**Hand-over note: panel-washing drone**

I visited a contractor that washes solar arrays on farm and factory roofs. Crews now work from lifts and ropes, which is slow and risky. They want a drone that sprays from a metre or two away, fed by a hose from the pump on their truck. They would take 60 a year for their depots.

**Washing**
- 15 L/min at 100 bar, with peaks of 200 bar.
- Spray direction set by hand before take-off, from straight down to 60° ahead.
- Hose is DN6 with G1/4 ends, nozzles are R1/4, and the pump outlet is M22 × 1.5. They keep all of these.
- The usual hanging hose is 30 m and weighs 3.4 kg filled. The longest weighs 10 kg.

**Flying and handling**
- 0.4 h in the air per battery with the usual hose.
- No more than 30 kg without the hose, for a two-person lift.
- Ready to fly, it must stand on a 2.5 × 2.5 m trailer bed.
- Landed on flat ground, the nozzle stays at least 50 mm clear at every spray angle.
- The battery changes without tools, and whatever carries the propellers folds without tools.

**Safety and weather**
- IP65, since it works in its own spray.
- If it drifts sideways into a wall, something other than a propeller touches first.
- On the ground, a person must be able to stop every motor even if the flight computer has hung.

**Money and making**
- Build cost of €15,000 at most, without pump and ground hose, and €5,000 for tooling in all.
- We are a metal machine shop with a few printers. We can't lay up carbon laminate, and that tooling sum buys no injection moulds.

---

## What the hose and jet ask of the rotors

The jet pushes back: 0.25 kg/s × 141 m/s ≈ 35 N; I use 34 N. I estimate 26.2 kg for the aircraft, 257 N. The longest hose adds 100 N.

A tank is no way out: 0.4 h at 15 L/min is 360 L.

## Four rotors on a rectangle

| Choice | Sized at the limits | Verdict |
|---|---|---|
| Four 30-inch rotors | 1.82 m² of disc, four drives | Chosen |
| Six rotors | Two more arms and drives, about 2 kg each: 30.2 kg | Over the mass limit, and dearer |
| Square, same 1,590 mm diagonal | Discs reach 123 mm further at each end: 2.61 m long with the nozzle equally far ahead and the stop's tail tube | Too long for the trailer |
| Rectangle, 1,326 × 878 mm | 2.36 m long with the same tube | Chosen, though the short base resists recoil less well |

Four rotors can't hold the aircraft level after a motor fails. Six could, but they break the mass limit. This hazard stays open: the contractor has yet to say whether it can keep people as far away as worked out here. If not, six rotors must be brought under 30 kg. With four, nobody may be under it: the flight controller keeps it inside a fenced-off area, at 2 m/s at most. If a motor fails, it cuts the other three within 0.1 s. Running down freely from full speed, each would still push like 0.005 kg m² × 460 rad/s / 6 N m = 0.4 s of full thrust. So the motor controllers brake them with 6 N m, which leaves less than 0.1 s of it; cut and braking are still to be tested. Together that can add 3 × 165 N / 26.2 kg × 0.2 s = 3.8 m/s. From 30 m up it falls for 2.5 s and goes 5.8 × 2.5 = 14.5 m aside; recoil and wind, taken as 2 m/s², add 6 m, and the 0.4 s until the rotors stand and its own reach 3 m. That makes 23.5 m, so people stay 25 m outside its flying area. The longest hose lets it rise to 90 m, and then they stay 50 m outside.

## Nozzle ahead, hose under the middle

At 65 N a rotor's wash reaches about 15 m/s. A nozzle under the belly would spray among four such streams. The nozzle's pivot therefore stands 1,220 mm ahead of the centre, 0.4 m beyond the front discs.

Hanging the hose there too would be simple. But with the pump off, each front rotor would carry (357/2 + 100 × 1.22/0.878)/2 = 159 N, far above its lasting 108 N. So the hose hangs 40 mm ahead of the centre, on two crossed swivels. On landing the tail must lie back about 80°; it has 84° before it meets the rear saddle.

## Thrust against motor torque

The worst lasting case is the longest hose with the jet straight down. Each rear rotor gives ((257 + 100 − 34)/2 + (34 × 1.22 − 100 × 0.04)/0.878)/2 = 102 N, or 103 N along its shaft, which leans 6° inward. The propeller takes about 0.036 N m per newton:

| | Needed | Available |
|---|---|---|
| Lasting torque | 3.7 N m | 3.9 N m at 45 A |
| Total lift | 357 N, longest hose, no jet | 4 × 165 × cos 6° = 656 N |

The lasting margin is thin. With the longest hose, the aircraft itself must stay below about 28.5 kg.

For the usual hose I estimate 3.5 kW. The bought pack holds 51.8 V × 41 Ah = 2.12 kWh, and 0.4 h uses 1.4 kWh of it.

Each direct-drive motor turns a 12 mm shaft in two sealed 6901 bearings. Blades fold on steel bushes.

## Arms that fold without play

Full thrust puts 165 N × 0.563 m = 93 N m on each hinge. A plain pin joint with 0.1 mm of play over its 50 mm height would let the motor move 1.1 mm. So root and knuckle end in two halves of one cone, and a hand-turned collar on M45 × 3 wedges them together. An O-ring brakes the collar. Eight turns free the arm, which swings aft on an 8 mm pin; rear arms go first.

The arms are 40 × 1.5 mm aluminium tube. At the inner screw holes, 165 N × 462 mm / 1,433 mm³ = 53 MPa, even without the bonded spigot inside.

Two 2 mm plates, 50 mm apart, hold the roots. Full thrust gives 165 × 0.688 / 0.05 = 2.3 kN in each plate. Two 5 mm dowels take it at 58 MPa in shear.

## A boom carries the water pipe

Recoil bends the lance by 34 N × 1.057 m = 36 N m at the front saddle. A 10 × 1.5 mm stainless pipe alone would see 480 MPa and yield. Inside a 30 × 1.5 mm aluminium boom it carries only water: at 200 bar its bore sees 58 MPa. The boom sees 39 MPa there. Its window for the hose's elbow, between the saddles, is a weaker section and still to be tested.

The welded waterway is fixed to the boom at the nose only and slides at the rear, so heat strains neither. Each turning water joint is an eye between two equal O-rings, so pressure pushes it neither way. A wing nut sets the nozzle's angle.

## Landing gear and guards

The nozzle's mouth swings 141 mm below a lance that lies 257 mm under the arms. The feet reach 465 mm, which leaves about 67 mm. The shroud is 110 mm long for this: with 15 mm more, and about 6 mm of sag, only 46 mm would be left.

Leg sockets splay the 20 mm legs by 20°, and cross bars tie them. For a 3 g landing on two legs, 386 N × 47 mm below the bar gives 48 MPa in the tube. The printed tees are weaker and still to be drop-tested.

A triangular bumper beside each front motor stands nearly 70 mm outside the discs. It is no cage: it lies below the blades.

## Pieces at 60 aircraft a year

The cost and tooling limits favour stock tube, laser-cut plate and prints. The canopy alone gets a forming tool.

| Pieces | Material | Process and what it asks |
|---|---|---|
| Deck, floor plate, bridge | 6061-T6 | Laser cut; dowel holes drilled in a jig |
| Arms, legs, skids, bars, boom | 6061-T6 | Sawn stock tube, cross-drilled |
| Roots, knuckles, collars | 6061-T6 | Turned, then milled; hard anodised |
| Pods, covers, leg sockets, saddles | 6061-T6 | Milled |
| Propeller yokes | 7075-T6 | Milled from above, then faced |
| Battery tray, strap, camera brackets | 5052-H32 | Laser cut and folded |
| Body panels, tees, guard hubs and tips | ASA | Printed |
| Canopy | ASA | Vacuum formed, so every side leans |
| Fixed waterway | 316 | Turned, sawn or milled; welded |
| Water eyes | Brass | Milled |
| Battery rails | Acetal | Laser cut |

Bought: motor stators and magnet rings, bearings, controllers, blades, battery and dock, avionics, camera, hose, nozzle tip and pulsation damper.

## Leads, and a stop that needs no computer

Two supply leads and a bus lead run inside each arm, with six bows of slack for folding. Each motor controller sits in its pod on a finned cover.

The tail button has two poles. One disarms the flight controller. The other opens a run line that takes the gate supply from all four motor controllers. There is no main contactor; pulling the battery isolates everything.

The battery hangs on two rails under the floor, its middle 90 mm aft to balance the lance. A ball-lock pin keeps it in.

## Building and servicing it

1. Screw the power board to the floor plate.
2. Build each arm on the bench, plug it in and set it on its dowels.
3. Add tray, landing gear, panels and deck, then avionics and camera.
4. Weld the waterway with nose and bushes already on it, slide the boom over, and clamp it in the saddles.
5. Fit the hose swivels, nozzle, guards, canopy, propellers and battery.

A guard comes off with three screws while its pod stays shut. With the saddle caps and the rear strap off, the lance comes out of its saddles to the left.

## Check against the brief

| Target | Verdict |
|---|---|
| 15 L/min, 100 bar, 200 peak | Pipe stress met: 58 MPa at 200 bar, and 316 yields at about 205 MPa; seals to be tested. Flow missed with the longest hose: DN6 loses about 1.35 bar/m, so 100 bar at the nozzle takes about 145 bar at the pump through 30 m, but 230 bar through 90 m. That length needs less flow, since the motors have hardly any torque left for a wider, heavier hose; the contractor must be asked to accept it |
| Spray from down to 60° ahead | Met: the nozzle turns all round its bolt |
| DN6, G1/4, R1/4, M22 × 1.5 | Met: hose and its fittings, fan nozzle and pump coupling have these sizes |
| 10 kg hose | Open: the motors need an estimated 3.7 of 3.9 N m before rear bumpers and tail tube add their weight; to be flown with both fitted. The printed tees that carry lance and hose are to be load-tested |
| 0.4 h, usual hose | Met on estimate; to be flown. The longest hose would use over 90 % of the pack |
| 30 kg | 26.2 kg estimated; to be weighed |
| 2.5 × 2.5 m | Met: 2.21 × 2.16 m, nozzle 60° ahead; 2.36 m long with the stop's tail tube |
| Nozzle 50 mm clear | Met on estimate: 67 mm, less about 6 mm of sag, is about 61 mm; to be measured, since play in the printed tees takes a little more |
| IP65 | To be tested, once the camera's tilt motor, the drive motors' windings and the battery pack, all specified without sealing, are replaced by sealed ones |
| Battery and folding without tools | Met; but guards and lance, which keep it bulky when folded, need a hex key |
| Wall touches no propeller | Missed in part: it holds for a wall parallel to the aircraft, but with the nose turned more than about 3.5° away from the wall, a rear rotor touches first. Each rear motor needs a bumper that reaches as far out and still lets its arm fold without tools |
| Stop with a hung computer | Missed in part: the button needs no computer, but it lies about 0.5 m in between the turning rear propellers. It must move to the top of a tail tube that ends 0.2 m behind the rear discs |
| €15,000; €5,000 tooling | Not costed; served by four drives, stock aluminium, prints and one forming tool. Bought parts, shop hours and the tool must be priced before release |

## Next steps

The model below has neither the tube nor the rear bumpers yet; all four steps hold up its release.

1. Lay out the tube for the stop button, clear of the rear arms, which can fold across the middle.
2. Design the rear bumpers and try the folding.
3. Weigh the additions against the 28.5 kg limit and shift the battery to balance them.
4. Ask the contractor about the safety distances and the longest hose's flow, choose the sealed parts, and price the whole.

design.py (build123d, millimetres) builds the pieces and their assembly, and ends with product, the parts list, where each made piece names the folder of its shop programs. Its other words: bodies: what moves as one, the first standing still; joins: how the copies of a body hold; joints: a tree, each at 0 in the pose drawn; after: joints that move first; holds_by: the pair that keeps a setting, or hand, or load; flexible: thin and springy; stops: copies that meet at the end of a range; cables: drawn only; order: each copy with the way it comes from, and how far; show: about six seconds of the product at work; yearly: how many are made in a year; spec: the ratings, loads, sizes and flows of such a product; drives: what moves each axis; tools: tool points with their payload; balances: it walks, flies, swims or balances. Part 1 of 4:

FILE: design.py
"""Hose-fed quadrotor that washes solar panels. It hovers, nose toward +y, with its hose tail hanging."""
import functools
from math import asin, atan2, cos, degrees, hypot, radians, sin, tan

from build123d import *


# Layout. Heights count from the plane of the arms, reaches from the aircraft's centre.
HOVER = 1500
ARM_ANGLE = 33.5
MOTOR_REACH = 795
MOTOR_LEAN = 6
ROTOR_TURNS = (-57, 40, 8, 34)  # each propeller against its arm: front right, front left, rear left, rear right
EDGE = 0.5  # lead-in chamfers
CLEARANCE = {3: 3.4, 4: 4.5, 5: 5.5, 6: 6.6}
PITCH = {3: 0.5, 4: 0.7, 5: 0.8, 6: 1, 8: 1.25}
CLINCH_HOLE = {3: 4.2, 4: 5.4}
GRIP = 0.4  # what a rubber piece is stretched or pressed by
G_QUARTER, G_PITCH = 13.157, 1.337  # ISO 228 G1/4

# Centre frame
BAY = 50
PLATE = 2
DECK_TOP = BAY / 2 + PLATE
PLAN = [(70, 235), (108, 190), (136, 55), (136, -55), (108, -225), (66, -268)]  # right half
PLAN_ROUND = 12
CHIN, CHIN_HEIGHT = 26, 25
PANEL_WALL, PANEL_GAP, PANEL_BOSS = 2.5, 0.5, 9
NOSE_SCREWS = [(55, 229), (115, 128)]
SIDE_SCREWS = [(130, 35), (130, -35)]
TAIL_SCREWS = [(118, -128), (52, -262)]
INSERT_HOLE, INSERT_DEPTH = 4, 8
SPACER_FLATS, SPACER_STUD = 10, 10
BUTTON_HEIGHT, BUTTON_THREAD = 13, 16
HATCH, HATCH_FACET, HATCH_ROUND = (132, 116), 80, 6  # the opening over the power board
BRIDGE, BRIDGE_SCREW = (160, 84), (74, 16)
VENT_AT = (45, 130)

# Canopy
GASKET, GASKET_SQUEEZED, GASKET_WIDTH, GASKET_RING_D = 3, 2, 13, 6
CANOPY_FOOT = DECK_TOP + GASKET_SQUEEZED
CANOPY_WALL, CANOPY_FLANGE, CANOPY_ROUND = 2, 13, 4
CANOPY_LEANS = [32, 22, 8, 25, 8, 12, 12]  # facet by facet, from the nose to the tail
RIDGE, GABLE = 110, 10
BONNET_START, BONNET_SLOPE = 30, 14

# Arm hinge. Stations count outward from the pin; the arm folds toward the pin's side.
PIN_REACH, PIN_OFFSET, PIN_D = 232, 16.5, 8
FOLD = 95
ROOT_START, ROOT_BORE, ROOT_ROUND, ROOT_NECK = 84, 44, 3, 18
ROOT_BOLT_REACHES, ROOT_BOLT_SIDE, ROOT_THREAD = (92, 122), 20, 9
DOWEL_REACH, DOWEL_D, DOWEL, DOWEL_PLAY = 107, 5, 8, 0.1  # two in each plate carry an arm's 2.3 kN of shear
EYE_R = BAY / 2 - PIN_OFFSET
FORK_GAP, EYE_HEIGHT, HINGE_BUSH_D, HINGE_BUSH_LENGTH = 20, 17.6, 10.5, 19.8
HINGE_WASHER = (10.6, 16.5, 1.5)  # two of rubber, squeezed by a fifth, hold a folded arm with about 3 N m
FORK_DEPTH = EYE_R * tan(radians(FOLD / 2))
KNUCKLE_FACE, CONE_START, CONE_END, CONE_TIP, CONE_ANGLE = 10, 12, 36, 46, 3.5
COLLAR_THREAD, COLLAR_PITCH, COLLAR_TURNS = 45, 3, 8  # M45 x 3
THREAD_START, THREAD_RELIEF, RELIEF_D = 48, 5, 40.5
DRAG_START, DRAG_GROOVE, DRAG_CORD = 37.5, 4, 3  # an O-ring 40 x 3 brakes the collar, so that shaking can't turn it
COLLAR_GRIP, COLLAR_END, COLLAR_D, COLLAR_TIP = 45, 73, 56, 49
TAKE_UP, COLLAR_CONE_END = 3, 42  # the collar has a whole turn in hand for tolerance and wear, and only its cone bears
COLLAR_START = CONE_START + TAKE_UP
FLUTES, FLUTE_R, FLUTE_DEPTH = 12, 6, 1.4
ARM_D, ARM_WALL, TUBE_START = 40, 1.5, 80
SPIGOT_D, SPIGOT_LENGTH, DRAIN = 36.7, 40, 3
TUBE_SCREW = 20.5  # from each end; the inner heads stop the collar
KNUCKLE_WAY, KNUCKLE_BORE, KNUCKLE_FLOOR = 15, 28, 48
PIN_HEAD_D, PIN_HEAD, PIN_EYE, PIN_EYE_D, PIN_TIP = 11, 9, 5.5, 3.2, 3
CLIP_GROOVE, CLIP_SLOT, CLIP = 6, 0.8, 0.7  # DIN 6799
PIN_GRIP = BAY + 0.4  # from head to groove, with room for the root's unmachined bar
PIN_SCREW = 17  # height of the set screw that keeps the pin from turning
RING_R, RING_WIRE, RING_LEAN = 14, 1.6, 50
ARM_LEADS = [(3.2, -2.2, 4.5), (-3.2, -2.2, 4.5), (0, 3.6, 3.5)]  # minus, plus and bus: place across the arm, and diameter
BUNG, SLACK_START, SLACK_STEP, SLACK_SWING = 8, 380, 55, 12  # six bows in the tube give the 27 mm that folding takes
BOOT_D, BOOT_BORE, BOOT = 14, 12.4, 40  # the root bung's sleeve covers the leads where they bend round the hinge's eye

# Motor pod. Heights count along the shaft from the arm's axis.
POD_D, POD_BOTTOM, POD_TOP, POD_WALL, POD_DECK = 86, -16, 30, 3, 4
NECK_WIDTH, NECK_REACH, NECK_ROUND, POD_WAY = 42, 48, 9, 24
COVER, COVER_EDGE = 3, 1.5
COVER_GASKET, COVER_GASKET_WIDTH, GASKET_SEAT = 1, 3, (1.8, 0.8)  # it lies in a rebate, so the cover seats on the pod and passes its heat on
COVER_CIRCLE, COVER_BOSS, BOSS_ROUND, COVER_THREAD = 77, 10, 5.5, 10
FIN, FIN_HEIGHT, FIN_PITCH, FINS, FIN_FIELD_D, LAMP_ROOM = 2, 6, 8, 8, 62, 22  # the controller's heat sink
COVER_BOTTOM = POD_BOTTOM - COVER
LAMP_REACH, LAMP_THREAD, LAMP_HOLE, RING_NUT = 29, 12, 12.3, (15.5, 3)
ESC_SIZE, ESC_SHIFT, ESC_SCREW = (38, 50, 18), 2, 16
SUPPLY_BLOCK, SUPPLY_PITCH, PHASE_BLOCK, ESC_SOCKET = (8, 22, 10), 6.5, (16, 8, 4), 3  # on the far sides of the controller's top
PHASE_REACH, PHASE_PITCH, PHASE_SLOT, PHASE_LEAD = 33, 4, (14, 6), 3
ARM_LENGTH = MOTOR_REACH - NECK_REACH - PIN_REACH - TUBE_START

# Motor. Heights count from the pod's top.
BEARING_BORE, BEARING_D, BEARING_WIDTH, INNER_RING_D = 12, 24, 6, 15.8  # 6901
PILOT_D, PILOT, MOTOR_CIRCLE, MOTOR_THREAD, LIP_BORE = 30, 2, 38, 8, 21
PILOT_RECESS = PILOT + 0.3  # the carrier seats on its flange alone
CARRIER_FLANGE_D, CARRIER_FLANGE, CARRIER_TOP = 56, 5, 22.5
BEARING_GAP, BEARING_SEAT = 10.5, BEARING_D + 0.02
WAVE_WASHER, WAVES, WAVE_GAP, WAVE_BITE = (19, 23.7, 0.3), 3, 1, 0.1  # 1.7 high when free, it preloads both bearings with 40 N
UPPER_BEARING = BEARING_WIDTH + BEARING_GAP - PILOT
STATOR_D, STATOR_BORE, STACK, SLOTS, WINDING = 83, 50, 18, 36, 2.5
ROTOR_D, ROTOR_BORE, ROTOR_BOTTOM, ROTOR_TOP = 90, 87, 2, 29
MAGNETS, MAGNET, AIR_GAP = 42, 4.8, 0.5
BELL_TOP, BELL_FLAT_D, BELL_UNDERSIDE, BELL_BOSS_D, BELL_BOSS, BELL_NOSE_D = 32, 74, 26.5, 34, 23.5, 15.5
VENTS, VENT_CIRCLE, VENT_SIZE, VENT_ROUND = 6, 58, (13, 18), 5
SHAFT_HEAD_D, SHAFT_HEAD, SHAFT_END, SHAFT_THREAD = 16, 2, -1.7, 13

# Folding propeller, 30 x 11 inch
PROP_R, PROP_PITCH, CONING = 381, 280, 2
PIVOT, BLADE_EYE_R, BLADE_ROOT, BLADE_WASHER, BLADE_BUSH_D = 28, 13, 8, 1, 10
YOKE, CAP, YOKE_BLOCK, YOKE_SCREW = 6, 3, 29, 9
PIVOT_HOLE, BLADE_NIP = 5.1, 0.1  # the bush is that much short: the pivot screw nips root and washers, and is locked where the blade just holds its weight
YOKE_GAP = BLADE_ROOT + 2 * BLADE_WASHER
BLADE_HEIGHT = BLADE_WASHER + BLADE_ROOT / 2
BLADE_STOP = (PIVOT - YOKE_BLOCK / 2, BLADE_EYE_R)
BLADE_FOLD = 180 - degrees(atan2(BLADE_STOP[1], BLADE_STOP[0]) + asin(BLADE_EYE_R / hypot(*BLADE_STOP)))
# from the pivot, chord, thickness, share of the full twist
BLADE_ROWS = [(12, 24, 7, 0), (28, 28, 7, 0.2), (50, 44, 6.5, 0.6), (80, 62, 6, 1), (115, 66, 5.5, 1), (170, 58, 4.5, 1),
              (230, 46, 3.5, 1), (290, 34, 2.6, 1), (330, 24, 2, 1), (PROP_R - PIVOT, 10, 1.2, 1)]

# Propeller guards: a level triangle beside each front motor
POST_AT, POST_D, POST_TOP = (72, 6), 28, 56
GUARD_HEIGHT, GUARD_SIDE, GUARD_ANGLES = 18, 395, (30, 90)
GUARD_PLATE, GUARD_FOOT_D, GUARD_FOOT = 4, 40, 13
GUARD_PLATE_BORE, GUARD_PLATE_GAP, FOOT_CIRCLE, FOOT_INSERT = 64, 36, 25, (5, 8)
ROD_D, ROD_WALL, ROD_SOCKET_D, ROD_SOCKET_TIP, ROD_SOCKET, ROD_START, ROD_PLAY = 12, 1.5, 24, 17, 48, 12, 0.3
TIP_D, TIP_SLEEVE, TIP_NOSE, TIP_POST_D, TIP_POST = 20, 24, 28, 18, 44
RAIL_D, RAIL_HEIGHTS, RAIL_PAST = 4, (14, 32), 9
RAIL_SPACER, RAIL_SPACER_AT = (42, 12, 28), 88

# Landing gear
SKID_DROP, SKID_SIDE, SKID_LENGTH, SKID_D = 445, 242, 740, 18
LEG_D, LEG_SPLAY, LEG_STATION, GEAR_WALL = 20, 20, 150, 1.5
BAR_DROP, BAR_D = 315, 16
LEG_TOP_SIDE = SKID_SIDE - (SKID_DROP - DECK_TOP) * tan(radians(LEG_SPLAY))
BAR_SIDE = SKID_SIDE - (SKID_DROP - BAR_DROP) * tan(radians(LEG_SPLAY))
LEG_RUN = (SKID_DROP - DECK_TOP) / cos(radians(LEG_SPLAY))
BAR_RUN = (BAR_DROP - DECK_TOP) / cos(radians(LEG_SPLAY))
SOCKET_FLANGE, SOCKET_SEAT, SOCKET_END, SOCKET_D, SOCKET_BOLT, SOCKET_STUD = (30, 62), 12, 50, 28, 34, 22
SOCKET_BORE = LEG_D + 0.2
TEE_WALL, TEE_PLAY, TEE_RUN, TEE_BRANCH, TEE_SEAT, TEE_BOLT, TEE_NECK_D = 4, 0.4, 44, 56, 12, 34, 24
BAR_TEE_RUN, BAR_TEE_BRANCH, BAR_SEAT, BAR_BOLT = 32, 56, 17, 38
FOOT_D, FOOT_LENGTH, FOOT_END = 40, 60, 8  # the feet stand 7 proud of the tees
LEG_LENGTH = LEG_RUN - SOCKET_SEAT - TEE_SEAT
BAR_LENGTH = 2 * (BAR_SIDE - BAR_SEAT)

# Battery and tray
BATTERY, BATTERY_FRONT, BATTERY_TOP = (140, 330, 88), 75, -32
TRAY, TRAY_BEND, TRAY_PLAY, TRAY_UNDER, TRAY_FLANGE, TRAY_FLANGE_END = 2, 2, 1, 7, 99, 97
TRAY_FRONT, TRAY_BACK, TRAY_TAIL_TOP, TRAY_DASH = 110, -272, -58, (110, 54)
TRAY_WINDOWS, TRAY_WINDOW, TRAY_FLOOR_WINDOW = (-130, -45, 40), (62, 36), (70, 62)
# The pack hangs by its grooves on a rail at each wall, which holds it up, down and sideways; the grooves' ends stop it forward
RAIL, RAIL_HEIGHT, RAIL_BACK, RAIL_NOSE, RAIL_PLAY, RAIL_SCREWS = (12, 300, 8), -66, -240, (3, 20), 0.2, (-190, -110, -30, 50)
BATTERY_BOTTOM = BATTERY_TOP - BATTERY[2]
TRAY_FLOOR = BATTERY_BOTTOM - TRAY_UNDER
TRAY_INSIDE = BATTERY[0] / 2 + TRAY_PLAY
GATE_D, GATE_HOLE, GATE_HEIGHT, GATE_NECK = 10, 10.2, -72, (11, 12)  # a ball-lock pin
GATE_SPARE = 4  # its balls spring out behind the far wall, however the tray's bends fall
GATE_GRIP = 2 * (TRAY_INSIDE + TRAY) + GATE_SPARE
GATE_STATION = BATTERY_FRONT - BATTERY[1] - GATE_D / 2
# The dock floats on four rubber mounts. Its nose finds a well in the pack before the blades do, and the mounts, pressed by 2,
# push it on its gasket and the pack on the gate pin with 80 N
DOCK, DOCK_HEIGHT, DOCK_BACK, DOCK_WELL, DOCK_PLAY, DOCK_LEAD_IN = (70, 45, 36), -90, 100, 20, 0.2, 2
DOCK_MOUNT, DOCK_MOUNTS = TRAY_FRONT - DOCK_BACK, [(x, z) for z in (-9, 9) for x in (-26, 26)]
DOCK_LAND, DOCK_GASKET_WIDTH, DOCK_GLAND, LEAD_SIDE = (48, 21), 4, (13, 6), 14
CONTACT, CONTACT_OUT, CONTACT_BEVEL, CONTACT_BARREL = (2, 54, 17), 15, (0.7, 3), (9, 6)
DATA_PIN, DATA_PITCH = (1.5, 10), 4  # four, for the pack's CAN bus
LEAD_STATION = (DOCK_BACK + BATTERY_FRONT) / 2

# Lance. Stations count forward from the aircraft's centre.
BOOM_D, BOOM_WALL, BOOM_RISE, BOOM_BACK, BOOM_FRONT = 30, 1.5, 58, -180, 920
LANCE_DROP = BAR_DROP - BOOM_RISE
SADDLE, SADDLE_FOOT, SADDLE_SHOULDER, SADDLE_CAP, SLIT = (30, 26), 21, 10, (20, 50), 1.5
BAR_SCREW, CAP_SCREW = -14.5, 20
NOSE_D, NOSE_LENGTH, NOSE_TIP, PLUG_D, PLUG = 38, 65, 18, 26.7, 25
# The welded waterway is fast to the boom at the nose alone: tee and damper stud slide in it, so heat strains nothing.
# Rubber bushes keep the pipe's spans at 300, which ring at over 250 Hz
PIPE_D, PIPE_WALL, PIPE_SOCKET, PIPE_BUSH, PIPE_BUSHES = 10, 1.5, 10, 12, (320, 600)
SLIDE_D, SLIDE_GAP, INLET_LENGTH, INLET_THREAD, INLET_WINDOW = 26.6, 2, 44, 11, 16
LANCE_NECK_D, LANCE_NECK_WALL, LANCE_NECK_BACK = 14, 2.5, 890
HEAD_STATION, HEAD_TILT = 1220, 30
# Each turning joint of the waterway is an eye between two equal O-rings 13 x 1.5, so the water pushes it neither way
BANJO_BORE, BANJO_R, BANJO_WIDTH, BANJO_TAIL, BANJO_END, BANJO_PORT, WATERWAY = 16, 13, 20, 30, 20, 12, 5
JOURNAL_D, SEAL_GROOVE_D, SEAL_GROOVE, SEAL_CORD, SEAL_REACH, WAIST_D, WAIST, CROSS_PORT = 15.95, 13.6, 2, 1.5, 6.5, 11, 6, 4
GALLERY_DEPTH, GALLERY_RAMP, MOUTH, MOUTH_RAMP = 1, 14, 1, 30  # the O-rings meet ramps only, and pass the waterway's edge untouched
BLOCK_WIDTH, KEY, KEY_INSET, KEY_SLOT = 28, (3, 24), 3, (3.1, 5)  # a cross pin keys the bolt to the block, so the wing nut keeps its setting
BOLT_HEAD_D, BOLT_HEAD, BOLT_STUD, BOLT_PLUG, WING_WASHER, SPRING_WASHER = 22, 4, 16, 8, (8.4, 24, 2), (8.4, 18, 2)
# The hose hangs under the centre of mass, on two crossed axes: it swings sideways, and trails fore or aft for landing
SWIVEL_STATION, SWIVEL_DROP, SWIVEL_CRANK = 40, 32, 34
SPINDLE_FLATS, SPINDLE_HEAD, SPINDLE_PLAY, ELBOW, ELBOW_STUD = 22, 6, 0.2, (19, 22, 28), 14
SWIVEL_NOTCH, SWIVEL_LUG, SWIVEL_PORT, SWIVEL_SLANT, SWIVEL_WAY, SWIVEL_PLUG = 15, 11, 17, 42, 54, 6
STUD_FLATS, STUD_GRIP, STUD_D, STUD_JOURNAL, DAMPER_THREAD, DAMPER_STUD = 22, 8, 20, 10, 18, 20
DAMPER_RELIEF, BOLT_RELIEF, G_RELIEF = (15.7, 2.5), (6.2, 2), (11.2, 2.5)  # thread reliefs, diameter and width
STRAP, STRAP_WIDTH, STRAP_FOOT, STRAP_SCREW, STRAP_BEND, STRAP_EYE = 3, 38, 30, (11, 21), 3, 26
SWIVEL_FACE = BANJO_WIDTH / 2 + SPINDLE_PLAY
INLET_STATION = SWIVEL_STATION - SWIVEL_FACE - ELBOW[1]
JOURNAL_END = BOOM_BACK - SLIDE_GAP - STUD_GRIP - STUD_JOURNAL
STRAP_STATION = JOURNAL_END + (STUD_JOURNAL + STRAP) / 2
PIPE_BACK, DAMPER_PIPE_BACK = INLET_STATION + INLET_LENGTH / 2 - PIPE_SOCKET, BOOM_BACK + PLUG - PIPE_SOCKET
PIPE_LENGTH = LANCE_NECK_BACK + PIPE_SOCKET - PIPE_BACK
DAMPER_PIPE_LENGTH = INLET_STATION - INLET_LENGTH / 2 + PIPE_SOCKET - DAMPER_PIPE_BACK
LANCE_NECK_LENGTH = HEAD_STATION - BANJO_TAIL + PIPE_SOCKET - LANCE_NECK_BACK
DAMPER_D, DAMPER_LENGTH, DAMPER_NECK_D = 45, 185, 26
STEM_D, STEM_LENGTH, STEM_FLATS, STEM_HEXAGON, STEM_STEP, STEM_SEAT, STEM_BORE, G_STUD = 17.6, 76, 19, 9, 2, 20, 7, 11
FAN_FLATS, FAN_HEAD, FAN_STUD, FAN_GAP = 14, 14, 10, 2  # its taper thread meets no shoulder, and is turned on until the fan lies across
SHROUD_TOP_D, SHROUD_D, SHROUD_LENGTH, SHROUD_NECK, SHROUD_FLARE = 22, 30, 110, 25, 100
SHROUD_SEAT_D, SHROUD_BORE = 18, 23
HOSE_SWING, HOSE_D, HOSE_BORE, TAIL_END = 19, 13, 6, 680
FERRULE_D, FERRULE, FERRULE_GRIP, RESTRICTOR_D, RESTRICTOR_END, COUPLING_D, COUPLING = 17, 40, 25, 20, 150, 26, 62
FERRULE_FLATS, FERRULE_HEXAGON = 19, 8
GROUND_D, GROUND_GRIP, GROUND_LEAN, GROUND_SAG = 11, 10, 29, 110  # only the length that reaches the floor is drawn
PUMP_END, PUMP_NUT_D, PUMP_NUT, PUMP_THREAD = (520, 340), 36, 26, 22  # M22 x 1.5 hand nut of a pressure washer

# Camera gimbal
GIMBAL_SHIFT = 40  # the camera looks past the boom, on its right
MOUNT_D, MOUNT, GIMBAL_MOUNTS = 10, 12, [(x, y) for y in (166, 200) for x in (-20, 20)]
GIMBAL_SHEET, CRADLE_SHEET, GIMBAL_SIDE, GIMBAL_PLATE, GIMBAL_LEG = 3, 2, 49, (56, 156, 224), 32
CAMERA_AT, CAMERA, LENS = (238, -163), (52, 44, 48), (26, 12)
TILT_MOTOR_D, TILT_STATOR, TILT_ROTOR, TILT_SCREW, CAMERA_SCREW = 36, 10, 8, 10, 12
CRADLE_SIDE = GIMBAL_SIDE - TILT_STATOR - TILT_ROTOR
CAMERA_SHIFT = CRADLE_SIDE - CRADLE_SHEET - 3 - CAMERA[0] / 2

# Avionics on the deck: place, then width, length and height of the case
EAR, EAR_REACH = 3, 5
HUB_AT, HUB = (-40, 130), (44, 60, 16)
RADIO_AT, RADIO = (38, -140), (56, 72, 26)
POWER_AT, POWER = (-44, -135), (36, 56, 18)
RTK_AT, RTK = (38, 128), (40, 48, 16)
AUTOPILOT, AUTOPILOT_BASE, AUTOPILOT_MOUNTS = (56, 76, 22), 2, [(x, y) for y in (-32, 32) for x in (-34, 34)]
BALL_D, BALL_WALL, BALL_NECK, BALL_HEAD = 12, 0.8, 5, (8, 1.5)  # four hollow balls of 0.5 N/mm carry the flight controller at 20 Hz, under the rotors' 48
ANTENNA_STATIONS, ANTENNA_D, ANTENNA = (185, -218), 44, 16
RADAR, RADAR_SCREW, RADAR_STATION = (56, 24, 32), (20, 6), PLAN[0][1] - 12
HARNESS_HOLES, HARNESS_HOLE = [(0, 80), (0, -80)], 30
LEAD_HOLE, LEAD_HOLES = 14, [(-LEAD_SIDE, LEAD_STATION), (LEAD_SIDE, LEAD_STATION), (0, 150)]
BATTERY_LEAD, GIMBAL_LEADS = 8.5, [(2.6, -1.2, 3.5), (0, 3, 3), (-2.6, -1.2, 3)]  # camera, tilt motor and the battery's bus: place and diameter

# Power distribution board
BOARD, BOARD_POST, BOARD_HALF, BOARD_FACET = 2, 10, (56, 62), 56
BOARD_HOLES = [(-49, 0), (49, 0), (0, 22), (0, -55)]
BOARD_BOTTOM = BOARD_POST - BAY / 2
BOARD_TOP = BOARD_BOTTOM + BOARD
XT90, XT90_REACH, XT90_PLUG, XT90_POLES = (27, 21, 10.5), 31, 20, 10.9
XT90_PINS, XT90_HOLE = XT90_REACH + 2, 3.8
TERMINAL, TERMINAL_STATION, TERMINAL_PITCH, TERMINAL_HOLE = (12, 12, 20), 44, 4, 2
BUS_SOCKETS, BUS_INLET, FEED_SOCKET, STOP_SOCKET = [(50, 10), (-50, 10), (-50, -10), (50, -10)], (0, 55), (-14, -50), (19, -52)

UP = (Align.CENTER, Align.CENTER, Align.MIN)
DOWN = (Align.CENTER, Align.CENTER, Align.MAX)
ALONG_X = Plane((0, 0, 0), x_dir=(0, 1, 0), z_dir=(0, 0, -1))
SIDES = (1, -1)


def polar(r, angle):
    return r * cos(radians(angle)), r * sin(radians(angle))


def mirrored(points):
    return [(side * x, y) for x, y in points for side in SIDES]


def broken(points):
    """Radius and height of a half section that is given as (diameter, height) or (diameter, height, chamfer)."""
    corners, out = [Vector(p[0] / 2, p[1]) for p in points], []
    for k, point in enumerate(points):
        here, others = corners[k], (corners[k - 1], corners[(k + 1) % len(points)])
        out += [here + (other - here).normalized() * point[2] for other in others] if len(point) == 3 else [here]
    return [(p.X, p.Y) for p in out]


def half_section(points, plane=Plane.XZ):
    with BuildSketch(plane) as section:
        Polygon(*broken(points), align=None)
    return section.sketch


def hole(at, along, d, depth):
    with Locations(Plane(at, z_dir=along)):
        Cylinder(d / 2, depth, align=UP, mode=Mode.SUBTRACT)


def cross_hole(at, along, d, length=100):
    with Locations(Plane(at, z_dir=along)):
        Cylinder(d / 2, length, mode=Mode.SUBTRACT)


def tapped(at, along, d, depth):
    """A blind thread, drilled three pitches deeper."""
    hole(at, along, d, depth)
    hole(at, along, d - PITCH[d], depth + 3 * PITCH[d])


def across_corners(flats):
    return flats / cos(radians(30))


def cone_d(station):
    return CONE_TIP + 2 * (CONE_END - station) * tan(radians(CONE_ANGLE))


def sleeve(outside, bore, length, edge=0.3):
    return [(bore, 0, edge), (outside, 0, edge), (outside, length, edge), (bore, length, edge)]


ARM_ANGLES = (ARM_ANGLE, 180 - ARM_ANGLE, 180 + ARM_ANGLE, -ARM_ANGLE)
ROOT_BOLTS = [(r, side * ROOT_BOLT_SIDE) for r in ROOT_BOLT_REACHES for side in SIDES]
ROOT_HOLES = [tuple((Rot(0, 0, a) * Pos(*bolt)).position)[:2] for a in ARM_ANGLES for bolt in ROOT_BOLTS]
ROOT_DOWELS = [(DOWEL_REACH, side * ROOT_BOLT_SIDE) for side in SIDES]
DOWEL_HOLES = [tuple((Rot(0, 0, a) * Pos(*dowel)).position)[:2] for a in ARM_ANGLES for dowel in ROOT_DOWELS]
TRAY_HOLES = [(x, y) for x, y in ROOT_HOLES if TRAY_INSIDE + 10 < abs(x) < TRAY_FLANGE]
LEG_CORNERS = [(1, 1), (-1, 1), (-1, -1), (1, -1)]
SPACER_HOLES = [(sx * LEG_TOP_SIDE, sy * LEG_STATION + end * SOCKET_STUD) for sx, sy in LEG_CORNERS for end in SIDES]
CANOPY_HOLES = mirrored(NOSE_SCREWS + SIDE_SCREWS + TAIL_SCREWS)
PANEL_HOLES = mirrored(NOSE_SCREWS + SIDE_SCREWS + TAIL_SCREWS[:1])
MODULE_HOLES = [(x, y + end * (size[1] / 2 + EAR_REACH)) for (x, y), size in ((HUB_AT, HUB), (RADIO_AT, RADIO), (POWER_AT, POWER), (RTK_AT, RTK)) for end in SIDES]
RADAR_HOLES = mirrored([(RADAR_SCREW[0], RADAR_STATION + RADAR_SCREW[1])])
BRIDGE_HOLES = mirrored([(BRIDGE_SCREW[0], end * BRIDGE_SCREW[1]) for end in SIDES])
ANTENNA_HOLES = [(0, y) for y in ANTENNA_STATIONS]
GIMBAL_HOLES = [(GIMBAL_SHIFT + x, y) for x, y in GIMBAL_MOUNTS]
DECK_NUTS, FLOOR_NUTS = MODULE_HOLES + BRIDGE_HOLES, BOARD_HOLES + GIMBAL_HOLES
COVER_HOLES = [polar(COVER_CIRCLE / 2, a) for a in (45, 135, 225, 315)]
MOTOR_HOLES = [polar(MOTOR_CIRCLE / 2, a) for a in (45, 135, 225, 315)]
YOKE_HOLES = [(x * YOKE_SCREW, y * YOKE_SCREW) for x in SIDES for y in SIDES]
ESC_HOLES = [(ESC_SHIFT, side * ESC_SCREW) for side in SIDES]
STRAP_HOLES = mirrored([(STRAP_SCREW[0], STRAP_STATION - STRAP_SCREW[1])])
SPIGOT_PLANE = (Rot(0, MOTOR_LEAN, 0) * Location(Plane((-NECK_REACH, 0, 0), x_dir=(0, 0, 1), z_dir=(-1, 0, 0))))


# Centre frame

def plan_corners(chin=0):
    """The body's outline, clockwise from the nose; the tail is drawn in by chin."""
    (x0, y0), (x1, y1), (x2, y2) = PLAN[-3:]
    half = PLAN[:-2] + [(x1 + (x0 - x1) * chin / (y0 - y1), y1 + chin), (x2, y2 + chin)]
    return half + [(-x, y) for x, y in reversed(half)]


def plan(inset=0, chin=0, height=0):
    with BuildSketch(Plane.XY.offset(height)) as outline:
        Polygon(*reversed(plan_corners(chin)), align=None)
        if inset:
            offset(amount=-inset, kind=Kind.INTERSECTION)
        fillet(outline.vertices(), max(PLAN_ROUND - inset, 3))
    return outline.sketch


def make_deck():
    with BuildPart() as deck:
        extrude(plan(), PLATE)
        for holes, d in ((ROOT_HOLES, CLEARANCE[4]), (SPACER_HOLES, CLEARANCE[5]), (CANOPY_HOLES, CLEARANCE[3]), (HARNESS_HOLES, HARNESS_HOLE),
                         (DECK_NUTS, CLINCH_HOLE[3]), (ANTENNA_HOLES, CLINCH_HOLE[4]), (DOWEL_HOLES, DOWEL_D + DOWEL_PLAY)):
            with Locations(*holes):
                Hole(d / 2)
        with BuildSketch() as hatch:
            Rectangle(*HATCH)
            for angle in ARM_ANGLES[:2]:
                Rectangle(2 * HATCH_FACET, 4 * HATCH_FACET, rotation=angle, mode=Mode.INTERSECT)
            fillet(hatch.vertices(), HATCH_ROUND)
        extrude(amount=PLATE, mode=Mode.SUBTRACT)
    return deck.part


def make_bridge():
    """It carries the flight controller across the deck's opening."""
    with BuildPart() as bridge:
        with BuildSketch():
            RectangleRounded(*BRIDGE, HATCH_ROUND)
        extrude(amount=PLATE)
        for holes, d in ((BRIDGE_HOLES, CLEARANCE[3]), (AUTOPILOT_MOUNTS, BALL_NECK)):
            with Locations(*holes):
                Hole(d / 2)
    return bridge.part


def make_floor_plate():
    with BuildPart() as floor:
        extrude(plan(chin=CHIN), PLATE)
        for holes, d in ((ROOT_HOLES, CLEARANCE[4]), (SPACER_HOLES, CLEARANCE[5]), (PANEL_HOLES + RADAR_HOLES, CLEARANCE[3]), (LEAD_HOLES, LEAD_HOLE),
                         (FLOOR_NUTS, CLINCH_HOLE[3]), ([VENT_AT], LAMP_HOLE), (DOWEL_HOLES, DOWEL_D + DOWEL_PLAY)):
            with Locations(*holes):
                Hole(d / 2)
    return floor.part


@functools.cache
def belt(inset):
    """The skin between the plates, with the chin under the tail."""
    with BuildPart() as skin:
        loft([plan(inset, CHIN, -BAY / 2), plan(inset, 0, CHIN_HEIGHT - BAY / 2), plan(inset, 0, BAY / 2)], ruled=True)
    return skin.part


def panel(near, screws):
    """The stretch of the belt between two arm roots, with a boss for each screw."""
    with BuildPart() as stretch:
        add(belt(0))
        add(belt(PANEL_WALL), mode=Mode.SUBTRACT)
        for angle in ARM_ANGLES:
            with Locations(Rot(0, 0, angle)):
                Box(PIN_REACH, BAY + 2 * PANEL_GAP, 2 * BAY, align=(Align.MIN, Align.CENTER, Align.CENTER), mode=Mode.SUBTRACT)
        add(stretch.solids().sort_by_distance(near)[0], mode=Mode.REPLACE)
        ends = [face for face in stretch.faces() if face.area < 2 * BAY * PANEL_WALL and face.bounding_box().size.Z > BAY - 1]
        fillet([edge for face in ends for edge in face.edges().filter_by(Axis.Z)], 0.6)
        for x, y in screws:
            through = (x, y) in PANEL_HOLES
            out = plan().face().outer_wire().closest_points((x, y, 0))[0] - Vector(x, y)
            with BuildSketch(Plane((x, y, BAY / 2), x_dir=out, z_dir=(0, 0, 1))):
                Circle(PANEL_BOSS / 2)
                Rectangle(out.length - PANEL_WALL / 2, PANEL_BOSS, align=(Align.MIN, Align.CENTER))
            extrude(amount=-BAY if through else CHIN_HEIGHT - BAY)
            for end in SIDES if through else (1,):
                hole((x, y, end * BAY / 2), (0, 0, -end), INSERT_HOLE, INSERT_DEPTH)
    return stretch.part


def make_nose_panel():
    with BuildPart() as nose:
        add(panel((0, PLAN[0][1], 0), mirrored(NOSE_SCREWS)))
        with Locations((0, PLAN[0][1], -BAY / 2)):
            Box(RADAR[0] + 2 * PANEL_GAP, 4 * PANEL_WALL, RADAR[2] + PANEL_GAP, align=UP, mode=Mode.SUBTRACT)
    return nose.part


def make_tail_panel():
    with BuildPart() as tail:
        add(panel((0, PLAN[-1][1], 0), mirrored(TAIL_SCREWS)))
        cross_hole((0, PLAN[-1][1], BUTTON_HEIGHT), (0, 1, 0), BUTTON_THREAD + 0.3, 4 * PANEL_WALL)
    return tail.part


def make_side_panel():
    return panel((PLAN[2][0], 0, 0), SIDE_SCREWS)


def canopy_form(inset):
    """The faceted hood, reaching under its flange; inset gives the inside."""
    corners, depth = plan_corners(), CANOPY_ROUND
    with BuildPart() as core:
        Box(600, 600, 300)
        for a, b, lean in zip(corners[-1:] + corners, corners, CANOPY_LEANS + CANOPY_LEANS[-2:0:-1]):
            out = Vector(a[1] - b[1], b[0] - a[0]).normalized()
            normal = out * cos(radians(lean)) + Vector(0, 0, sin(radians(lean)))
            split(bisect_by=Plane(Vector(*a, CANOPY_WALL) - out * CANOPY_FLANGE, z_dir=normal).offset(-depth), keep=Keep.BOTTOM)
        for side in SIDES:
            for slope in (0, BONNET_SLOPE):
                normal = (side * tan(radians(GABLE)), tan(radians(slope)), 1)
                split(bisect_by=Plane((0, BONNET_START, RIDGE - CANOPY_FOOT), z_dir=normal).offset(-depth), keep=Keep.BOTTOM)
        split(bisect_by=Plane.XY.offset(-depth), keep=Keep.TOP)
        offset(amount=depth - inset, kind=Kind.ARC)
    return core.part


def make_canopy():
    with BuildPart() as canopy:
        add(canopy_form(0))
        split(bisect_by=Plane.XY, keep=Keep.TOP)
        extrude(plan(), CANOPY_WALL)
        add(canopy_form(CANOPY_WALL), mode=Mode.SUBTRACT)
        for at in CANOPY_HOLES:
            hole((*at, 0), (0, 0, 1), CLEARANCE[3], CANOPY_WALL)
    return canopy.part


def make_canopy_gasket():
    with BuildPart() as gasket:
        extrude(plan(), GASKET)
        extrude(plan(GASKET_WIDTH), GASKET, mode=Mode.SUBTRACT)
        with Locations(*CANOPY_HOLES):
            Hole(GASKET_RING_D / 2)
    return gasket.part


# Arms

ROOT_BACK = ROOT_START - PIN_REACH
TONGUE = [(0, EYE_R), (cone_d(EYE_R), EYE_R), (CONE_TIP, CONE_END, EDGE), (0, CONE_END)]
KNUCKLE = [(KNUCKLE_WAY, -EYE_R), (BAY, -EYE_R), (BAY, CONE_START), (cone_d(CONE_START), CONE_START), (cone_d(DRAG_START), DRAG_START),
           (RELIEF_D, DRAG_START), (RELIEF_D, DRAG_START + DRAG_GROOVE), (COLLAR_THREAD, DRAG_START + DRAG_GROOVE),
           (COLLAR_THREAD, THREAD_START - THREAD_RELIEF), (RELIEF_D, THREAD_START - THREAD_RELIEF), (RELIEF_D, THREAD_START), (COLLAR_THREAD, THREAD_START),
           (COLLAR_THREAD, TUBE_START, 2), (SPIGOT_D, TUBE_START), (SPIGOT_D, TUBE_START + SPIGOT_LENGTH, 1),
           (KNUCKLE_BORE, TUBE_START + SPIGOT_LENGTH, EDGE), (KNUCKLE_BORE, KNUCKLE_FLOOR), (KNUCKLE_WAY, KNUCKLE_FLOOR)]
COLLAR = [(cone_d(COLLAR_START), COLLAR_START, EDGE), (COLLAR_D, COLLAR_START, 1), (COLLAR_D, COLLAR_GRIP), (COLLAR_TIP, COLLAR_END), (COLLAR_THREAD, COLLAR_END),
          (COLLAR_THREAD, THREAD_START + 1), (cone_d(COLLAR_CONE_END), THREAD_START + 1), (cone_d(COLLAR_CONE_END), COLLAR_CONE_END)]
PIN_SHANK = PIN_D - 0.06
HINGE_PIN = [(0, -BAY - PIN_TIP), (PIN_SHANK, -BAY - PIN_TIP, EDGE), (PIN_SHANK, -PIN_GRIP - CLIP_SLOT), (CLIP_GROOVE, -PIN_GRIP - CLIP_SLOT),
             (CLIP_GROOVE, -PIN_GRIP), (PIN_SHANK, -PIN_GRIP), (PIN_SHANK, 0), (PIN_HEAD_D, 0), (PIN_HEAD_D, PIN_HEAD, EDGE), (0, PIN_HEAD)]
HINGE_BUSH = sleeve(HINGE_BUSH_D + 0.04, PIN_D, HINGE_BUSH_LENGTH)
DOWEL_SEAT = DOWEL - PLATE + 0.5


def make_arm_root():
    with BuildPart() as root:
        with BuildSketch(Plane.YZ.offset(ROOT_BACK)):
            RectangleRounded(BAY, BAY, ROOT_ROUND)
        extrude(amount=EYE_R - ROOT_BACK)
        revolve(half_section(TONGUE, ALONG_X), Axis.X)
        with BuildSketch():  # half of the cone goes, and the lugs are rounded about the pin
            with Locations((EYE_R, 0)):
                Rectangle(CONE_END, BAY, align=Align.MIN)
            with Locations((0, PIN_OFFSET)):
                Rectangle(BAY, BAY, align=Align.MIN)
                Circle(EYE_R, mode=Mode.SUBTRACT)
        extrude(amount=BAY, both=True, mode=Mode.SUBTRACT)
        with BuildSketch(Plane.YZ.offset(-FORK_DEPTH)):  # the fork; its floor stops the folded arm
            with Locations((BAY / 2, 0)):
                SlotCenterToCenter(BAY, FORK_GAP)
        extrude(amount=BAY, mode=Mode.SUBTRACT)
        hole((ROOT_BACK, 0, 0), (1, 0, 0), ROOT_BORE, -ROOT_NECK - ROOT_BACK)
        hole((ROOT_BACK, 0, 0), (1, 0, 0), ROOT_NECK, -ROOT_BACK)
        cross_hole((0, PIN_OFFSET, 0), (0, 0, 1), PIN_D)
        hole((0, PIN_OFFSET, PIN_SCREW), (0, 1, 0), 4, BAY)
        for r, y in ROOT_BOLTS:
            for side in SIDES:
                tapped((r - PIN_REACH, y, side * BAY / 2), (0, 0, -side), 4, ROOT_THREAD)
        for r, y in ROOT_DOWELS:
            for side in SIDES:
                hole((r - PIN_REACH, y, side * BAY / 2), (0, 0, -side), DOWEL_D, DOWEL_SEAT)
                hole((r - PIN_REACH, y, side * BAY / 2), (0, 0, -side), DOWEL_D - 0.2, DOWEL_SEAT + 1)
    return root.part


def make_knuckle():
    with BuildPart() as knuckle:
        revolve(half_section(KNUCKLE, ALONG_X), Axis.X)
        with BuildSketch():
            with Locations((CONE_END + EDGE, 0)):
                Rectangle(BAY, BAY, align=Align.MAX)
            with Locations((KNUCKLE_FACE, 0)):
                Rectangle(BAY, BAY, align=(Align.MAX, Align.MIN))
            with Locations((0, PIN_OFFSET)):
                Circle(EYE_R, mode=Mode.SUBTRACT)
                with Locations((0, -EYE_R)):
                    Rectangle(KNUCKLE_FACE, BAY, align=Align.MIN, mode=Mode.SUBTRACT)
        extrude(amount=BAY, both=True, mode=Mode.SUBTRACT)
        with Locations(*[(KNUCKLE_FACE, 0, side * (EYE_HEIGHT + BAY) / 2) for side in SIDES]):
            Box(BAY, 2 * BAY, BAY, align=(Align.MAX, Align.CENTER, Align.CENTER), mode=Mode.SUBTRACT)
        cross_hole((0, PIN_OFFSET, 0), (0, 0, 1), HINGE_BUSH_D)
        cross_hole((TUBE_START + TUBE_SCREW, 0, 0), (0, 0, 1), 4)
    return knuckle.part


def make_collar():
    with BuildPart() as collar:
        revolve(half_section(COLLAR, ALONG_X), Axis.X)
        with BuildSketch(Plane.YZ):
            with PolarLocations(COLLAR_D / 2 + FLUTE_R - FLUTE_DEPTH, FLUTES):
                Circle(FLUTE_R)
        extrude(amount=COLLAR_END, mode=Mode.SUBTRACT)
    return collar.part


def turned(section):
    with BuildPart() as piece:
        revolve(half_section(section), Axis.Z)
    return piece.part


def turned_from_hexagon(section, flats):
    """The widest step of the section keeps the bar's flats."""
    with BuildPart() as piece:
        revolve(half_section(section), Axis.Z)
        with BuildSketch():
            RegularPolygon(flats / 2, 6, major_radius=False)
        extrude(amount=max(abs(point[1]) for point in section) + 1, both=True, mode=Mode.INTERSECT)
    return piece.part


def make_hinge_pin():
    with BuildPart() as pin:
        revolve(half_section(HINGE_PIN), Axis.Z)
        cross_hole((0, 0, PIN_EYE), (1, 0, 0), PIN_EYE_D)
    return pin.part


def make_hinge_bush():
    return turned(HINGE_BUSH)


def tube(d, wall, length, holes=()):
    """A length of tube along z, with M4 clearance holes along y."""
    with BuildPart() as stock:
        with BuildSketch():
            Circle(d / 2)
            if wall:
                Circle(d / 2 - wall, mode=Mode.SUBTRACT)
        extrude(amount=length)
        for z in holes:
            cross_hole((0, 0, z), (0, 1, 0), CLEARANCE[4])
    return stock.part


def make_washer(bore, d, thick):
    return tube(d, (d - bore) / 2, thick)


def make_hinge_washer():
    return make_washer(*HINGE_WASHER)


ARM_HOLES = (TUBE_SCREW, ARM_LENGTH - TUBE_SCREW)
DRAIN_AT = (0, -ARM_D / 2, ARM_LENGTH - SPIGOT_LENGTH - 2 * DRAIN)


def make_arm_tube():
    """What rain gets in at the hinge runs out at the drain."""
    with BuildPart() as arm:
        add(tube(ARM_D, ARM_WALL, ARM_LENGTH, ARM_HOLES))
        hole(DRAIN_AT, (0, 1, 0), DRAIN, 2 * ARM_WALL)
    return arm.part


# Pods, motors and propellers

def pod_room():
    with BuildSketch() as room:
        Circle(POD_D / 2 - POD_WALL)
        with Locations(*COVER_HOLES):
            Circle(COVER_BOSS / 2, mode=Mode.SUBTRACT)
        fillet([v for v in room.vertices() if min(abs(v.X), abs(v.Y)) > POD_D / 4 and hypot(v.X, v.Y) > POD_D / 2 - POD_WALL - 0.01], BOSS_ROUND)
    return room.sketch


def gasket_seat(play=0):
    with BuildSketch() as seat:
        add(pod_room())
        offset(amount=GASKET_SEAT[0] - play)
    return seat.sketch


def pod_outline(reach):
    with BuildSketch(Plane.XY.offset(POD_BOTTOM)) as outline:
        Circle(POD_D / 2)
        Rectangle(reach, NECK_WIDTH, align=(Align.MAX, Align.CENTER))
        fillet([v for v in outline.vertices() if -POD_D / 2 < v.X < 0], NECK_ROUND)
    return outline.sketch


def make_pod():
    with BuildPart() as pod:
        extrude(pod_outline(POD_D), POD_TOP - POD_BOTTOM)
        split(bisect_by=Plane(SPIGOT_PLANE), keep=Keep.BOTTOM)
        with Locations(SPIGOT_PLANE):
            Cylinder(SPIGOT_D / 2, SPIGOT_LENGTH, align=UP)
        chamfer(pod.faces().sort_by(Axis.X)[0].edges(), 1)
        with Locations(SPIGOT_PLANE * Pos(0, 0, SPIGOT_LENGTH)):
            Cylinder(POD_WAY / 2, SPIGOT_LENGTH + NECK_REACH / 2, align=DOWN, mode=Mode.SUBTRACT)
        with Locations(SPIGOT_PLANE * Pos(0, 0, TUBE_SCREW) * Rot(0, 90, 0)):
            Cylinder(2, ARM_D, mode=Mode.SUBTRACT)
        extrude(pod_room().moved(Pos(0, 0, POD_BOTTOM)), POD_TOP - POD_DECK - POD_BOTTOM, mode=Mode.SUBTRACT)
        extrude(gasket_seat().moved(Pos(0, 0, POD_BOTTOM)), GASKET_SEAT[1], mode=Mode.SUBTRACT)
        hole((0, 0, POD_TOP), (0, 0, -1), BEARING_D, PILOT + WAVE_GAP)
        with Locations((0, 0, POD_TOP)):
            CounterBoreHole(WAVE_WASHER[0] / 2, PILOT_D / 2, PILOT_RECESS)
            with Locations(*MOTOR_HOLES):
                Hole(CLEARANCE[4] / 2)
        with BuildSketch(Plane.XY.offset(POD_TOP)):
            with Locations((0, PHASE_REACH)):
                SlotOverall(*PHASE_SLOT)
        extrude(amount=-POD_DECK, mode=Mode.SUBTRACT)
        for at in COVER_HOLES:
            tapped((*at, POD_BOTTOM), (0, 0, 1), 3, COVER_THREAD)
    return pod.part


def make_pod_cover():
    with BuildPart() as cover:
        Cylinder(POD_D / 2, COVER, align=UP)
        chamfer(cover.faces().sort_by(Axis.Z)[0].edges(), COVER_EDGE)
        with BuildSketch():
            with GridLocations(0, FIN_PITCH, 1, FINS):
                Rectangle(FIN_FIELD_D, FIN)
            Circle(FIN_FIELD_D / 2, mode=Mode.INTERSECT)
            with Locations((-LAMP_REACH, 0)):
                Circle(LAMP_ROOM / 2, mode=Mode.SUBTRACT)
        extrude(amount=-FIN_HEIGHT)
        with Locations(*COVER_HOLES, *ESC_HOLES):
            Hole(CLEARANCE[3] / 2)
        with Locations((-LAMP_REACH, 0)):
            Hole(LAMP_HOLE / 2)
    return cover.part


def make_pod_gasket():
    with BuildPart() as gasket:
        with BuildSketch():
            add(gasket_seat(0.2))
            add(gasket_seat(0.2 + COVER_GASKET_WIDTH), mode=Mode.SUBTRACT)
        extrude(amount=COVER_GASKET)
    return gasket.part


LIP = UPPER_BEARING + BEARING_WIDTH
CARRIER = [(BEARING_SEAT, -PILOT, EDGE), (PILOT_D - 0.05, -PILOT, 0.3), (PILOT_D - 0.05, 0), (CARRIER_FLANGE_D, 0, EDGE), (CARRIER_FLANGE_D, CARRIER_FLANGE),
           (STATOR_BORE - 0.05, CARRIER_FLANGE), (STATOR_BORE - 0.05, CARRIER_TOP, EDGE), (LIP_BORE, CARRIER_TOP), (LIP_BORE, LIP), (BEARING_SEAT, LIP)]
BELL = [(BEARING_BORE - 0.03, LIP), (BELL_NOSE_D, LIP), (BELL_NOSE_D, BELL_BOSS), (BELL_BOSS_D, BELL_BOSS, EDGE), (BELL_BOSS_D, BELL_UNDERSIDE),
        (ROTOR_BORE - 0.1, BELL_UNDERSIDE, EDGE), (ROTOR_BORE - 0.1, ROTOR_TOP), (ROTOR_D, ROTOR_TOP), (ROTOR_D, ROTOR_TOP + 1), (BELL_FLAT_D, BELL_TOP),
        (BEARING_BORE - 0.03, BELL_TOP, EDGE)]
SHAFT = [(0, SHAFT_END), (BEARING_BORE, SHAFT_END, EDGE), (BEARING_BORE, BELL_TOP), (SHAFT_HEAD_D - 0.05, BELL_TOP),
         (SHAFT_HEAD_D - 0.05, BELL_TOP + SHAFT_HEAD, EDGE), (0, BELL_TOP + SHAFT_HEAD)]
INNER_SPACER = sleeve(BELL_NOSE_D, BEARING_BORE + 0.1, BEARING_GAP)
BLADE_BUSH = sleeve(BLADE_BUSH_D - 0.05, PIVOT_HOLE, YOKE_GAP - BLADE_NIP)


def make_stator_carrier():
    with BuildPart() as carrier:
        revolve(half_section(CARRIER), Axis.Z)
        for at in MOTOR_HOLES:
            tapped((*at, 0), (0, 0, 1), 4, MOTOR_THREAD)
    return carrier.part


def make_bell():
    with BuildPart() as bell:
        revolve(half_section(BELL), Axis.Z)
        with BuildSketch():  # vents
            with PolarLocations(VENT_CIRCLE / 2, VENTS):
                RectangleRounded(*VENT_SIZE, VENT_ROUND)
        extrude(amount=BELL_TOP, mode=Mode.SUBTRACT)
        with Locations(*YOKE_HOLES):
            Hole(1.5)
    return bell.part


def make_motor_shaft():
    with BuildPart() as shaft:
        revolve(half_section(SHAFT), Axis.Z)
        tapped((0, 0, SHAFT_END), (0, 0, 1), 8, SHAFT_THREAD)
    return shaft.part


def make_inner_spacer():
    return turned(INNER_SPACER)

def make_yoke():
    with BuildPart() as yoke:
        with BuildSketch():
            SlotCenterToCenter(2 * PIVOT, 2 * BLADE_EYE_R)
        extrude(amount=YOKE)
        Box(YOKE_BLOCK, 2 * BLADE_EYE_R, YOKE + YOKE_GAP, align=UP)
        Hole(SHAFT_HEAD_D / 2)
        with Locations(*YOKE_HOLES):
            Hole(CLEARANCE[3] / 2)
        with GridLocations(2 * PIVOT, 0, 2, 1):
            Hole(2.5)
    return yoke.part


def make_yoke_cap():
    with BuildPart() as cap:
        with BuildSketch():
            SlotCenterToCenter(2 * PIVOT, 2 * BLADE_EYE_R)
        extrude(amount=CAP)
        with Locations(*YOKE_HOLES):
            Hole(CLEARANCE[3] / 2)
        with GridLocations(2 * PIVOT, 0, 2, 1):
            Hole(PIVOT_HOLE / 2)
    return cap.part


def make_blade_bush():
    return turned(BLADE_BUSH)


def make_blade_washer():
    return make_washer(BLADE_BUSH_D + 0.2, 2 * BLADE_EYE_R - 1, BLADE_WASHER)


# Guards

LEVEL = Rot(0, MOTOR_LEAN, 0) * Rot(0, 0, -ARM_ANGLE)  # the aircraft's axes, as the front right pod sees them
POST_FOOT = tuple((LEVEL * Pos(*POST_AT, COVER_BOTTOM)).position)[:2]
FOOT_HOLES = [(POST_FOOT[0] + x, POST_FOOT[1] + y) for x, y in (polar(FOOT_CIRCLE / 2, a) for a in (30, 150, 270))]


def make_guard_plate():
    """It lies under the pod's cover, clear of fins and lamp, and carries the guard's post; the left one is turned over."""
    with BuildPart() as plate:
        with BuildSketch():
            Circle(POD_D / 2)
            with Locations(POST_FOOT):
                Circle(GUARD_FOOT_D / 2)
            make_hull()
            Circle(GUARD_PLATE_BORE / 2, mode=Mode.SUBTRACT)
            Rectangle(POD_D, GUARD_PLATE_GAP, align=(Align.MAX, Align.CENTER), mode=Mode.SUBTRACT)
            for holes, d in ((COVER_HOLES, CLEARANCE[3]), (FOOT_HOLES, CLEARANCE[4])):
                with Locations(*holes):
                    Circle(d / 2, mode=Mode.SUBTRACT)
        extrude(amount=GUARD_PLATE)
    return plate.part


def make_right_guard_hub():
    with BuildPart() as hub:
        with Locations(LEVEL * Pos(*POST_AT, POST_TOP)):
            Cylinder(POST_D / 2, 2 * POST_TOP, align=DOWN)
        fillet(hub.faces().sort_by(Axis.Z)[-1].edges(), POST_D / 3)
        split(bisect_by=Plane.XY.offset(COVER_BOTTOM), keep=Keep.TOP)
        with BuildSketch(Plane.XY.offset(COVER_BOTTOM)):
            with Locations(POST_FOOT):
                Circle(GUARD_FOOT_D / 2)
        extrude(amount=GUARD_FOOT)
        chamfer(hub.edges().filter_by(GeomType.CIRCLE).filter_by(lambda e: e.radius > POST_D / 2 + 1).sort_by(Axis.Z)[-1], 3)
        for at in FOOT_HOLES:
            hole((*at, COVER_BOTTOM), (0, 0, 1), FOOT_INSERT[0], FOOT_INSERT[1] + 2)
        sockets = [LEVEL * Pos(*POST_AT, GUARD_HEIGHT) * Rot(0, 0, angle) * Rot(0, 90, 0) for angle in GUARD_ANGLES]
        with Locations(*sockets):
            Cone(ROD_SOCKET_D / 2, ROD_SOCKET_TIP / 2, ROD_SOCKET, align=UP)
        with Locations(*[socket * Pos(0, 0, ROD_START) for socket in sockets]):
            Cylinder((ROD_D + ROD_PLAY) / 2, ROD_SOCKET, align=UP, mode=Mode.SUBTRACT)
    return hub.part


def make_left_guard_hub():
    with BuildPart() as hub:
        add(mirror(make_right_guard_hub(), Plane.XZ, mode=Mode.PRIVATE))
    return hub.part


def guard_tip(rail_angle):
    """The bumper on a rod's end, along x, with the post that the rails run through."""
    with BuildPart() as tip:
        with Locations(Plane.YZ.offset(-TIP_SLEEVE)):
            Cylinder(TIP_D / 2, TIP_SLEEVE + TIP_NOSE, align=UP)
        fillet(tip.faces().sort_by(Axis.X)[-1].edges(), TIP_D / 3)
        Cylinder(TIP_POST_D / 2, TIP_POST, align=UP)
        fillet(tip.faces().sort_by(Axis.Z)[-1].edges(), TIP_POST_D / 3)
        hole((-TIP_SLEEVE, 0, 0), (1, 0, 0), ROD_D + ROD_PLAY, TIP_SLEEVE)
        for z in RAIL_HEIGHTS:
            cross_hole((0, 0, z), polar(1, rail_angle), RAIL_D + ROD_PLAY)
    return tip.part


def make_right_guard_tip():
    return guard_tip(120)


def make_left_guard_tip():
    return guard_tip(-120)


ROD_LENGTH = GUARD_SIDE - ROD_START
GUARD_RAIL_LENGTH = GUARD_SIDE + 2 * RAIL_PAST


def make_guard_rod():
    return tube(ROD_D, ROD_WALL, ROD_LENGTH)


def make_guard_rail():
    return tube(RAIL_D, 0, GUARD_RAIL_LENGTH)


def make_rail_spacer():
    length, thick, high = RAIL_SPACER
    with BuildPart() as spacer:
        with BuildSketch():
            RectangleRounded(high, thick, 3)
            with Locations(*[(side * (RAIL_HEIGHTS[1] - RAIL_HEIGHTS[0]) / 2, thick / 2) for side in SIDES]):
                SlotCenterToCenter(thick, RAIL_D + ROD_PLAY, rotation=90, mode=Mode.SUBTRACT)
        extrude(amount=length / 2, both=True)
    return spacer.part


# Landing gear

def make_leg_socket():
    """Its z runs up the leg; the slanted face lies on the floor plate."""
    slant = Plane(Rot(0, LEG_SPLAY, 0))
    with BuildPart() as socket:
        with BuildSketch(Plane.XY.offset(-SOCKET_SEAT)):
            SlotOverall(SOCKET_FLANGE[1], SOCKET_FLANGE[0], rotation=90)
        extrude(amount=2 * SOCKET_SEAT)
        split(bisect_by=slant, keep=Keep.BOTTOM)
        revolve(half_section([(SOCKET_BORE, -SOCKET_END, EDGE), (SOCKET_D, -SOCKET_END, EDGE), (SOCKET_D, -SOCKET_SEAT), (SOCKET_BORE, -SOCKET_SEAT)]), Axis.Z)
        cross_hole((0, 0, -SOCKET_BOLT), (0, 1, 0), CLEARANCE[4])
        for end in SIDES:
            cross_hole((0, end * SOCKET_STUD, 0), slant.z_dir, 5, 3 * SOCKET_SEAT)
    return socket.part


LEG_HOLES = (TEE_BOLT - TEE_SEAT, LEG_RUN - BAR_RUN - TEE_SEAT, LEG_RUN - SOCKET_BOLT - TEE_SEAT)
SKID_HOLES = tuple(SKID_LENGTH / 2 + end * LEG_STATION for end in SIDES)
BAR_HOLES = (BAR_BOLT - BAR_SEAT, BAR_LENGTH - BAR_BOLT + BAR_SEAT)
LEG_TEE_D, BAR_TEE_D, SKID_TEE_D = (d + 2 * TEE_WALL for d in (LEG_D, BAR_D, SKID_D))


def make_leg():
    with BuildPart() as leg:
        add(tube(LEG_D, GEAR_WALL, LEG_LENGTH, LEG_HOLES[1:]))
        cross_hole((0, 0, LEG_HOLES[0]), (1, 0, 0), CLEARANCE[4])
    return leg.part


def make_skid():
    return tube(SKID_D, GEAR_WALL, SKID_LENGTH, SKID_HOLES)


def make_cross_bar():
    return tube(BAR_D, GEAR_WALL, BAR_LENGTH, BAR_HOLES)


def make_skid_tee():
    """The skid runs along y, the leg up z."""
    with BuildPart() as tee:
        revolve(half_section([(0, 0), (TEE_NECK_D, 0), (LEG_TEE_D, TEE_SEAT + TEE_WALL), (LEG_TEE_D, TEE_BRANCH), (0, TEE_BRANCH)]), Axis.Z)
        with Locations(Plane.XZ):
            Cylinder(SKID_TEE_D / 2, TEE_RUN)
        cross_hole((0, 0, 0), (0, 1, 0), SKID_D + TEE_PLAY)
        hole((0, 0, TEE_SEAT), (0, 0, 1), LEG_D + TEE_PLAY, TEE_BRANCH)
        for z in (0, TEE_BOLT):
            cross_hole((0, 0, z), (1, 0, 0), CLEARANCE[4])
    return tee.part


BAR_WAY = Vector(-cos(radians(LEG_SPLAY)), 0, sin(radians(LEG_SPLAY)))


def make_bar_tee():
    """The leg runs along z; the level bar leaves toward -x."""
    with BuildPart() as tee:
        Cylinder(LEG_TEE_D / 2, BAR_TEE_RUN + 8)
        with Locations(Plane((0, 0, 0), z_dir=BAR_WAY)):
            Cylinder(BAR_TEE_D / 2, BAR_TEE_BRANCH, align=UP)
        Hole((LEG_D + TEE_PLAY) / 2)
        hole(BAR_WAY * BAR_SEAT, BAR_WAY, BAR_D + TEE_PLAY, BAR_TEE_BRANCH)
        for along in (0, BAR_BOLT):
            cross_hole(BAR_WAY * along, (0, 1, 0), CLEARANCE[4])
    return tee.part
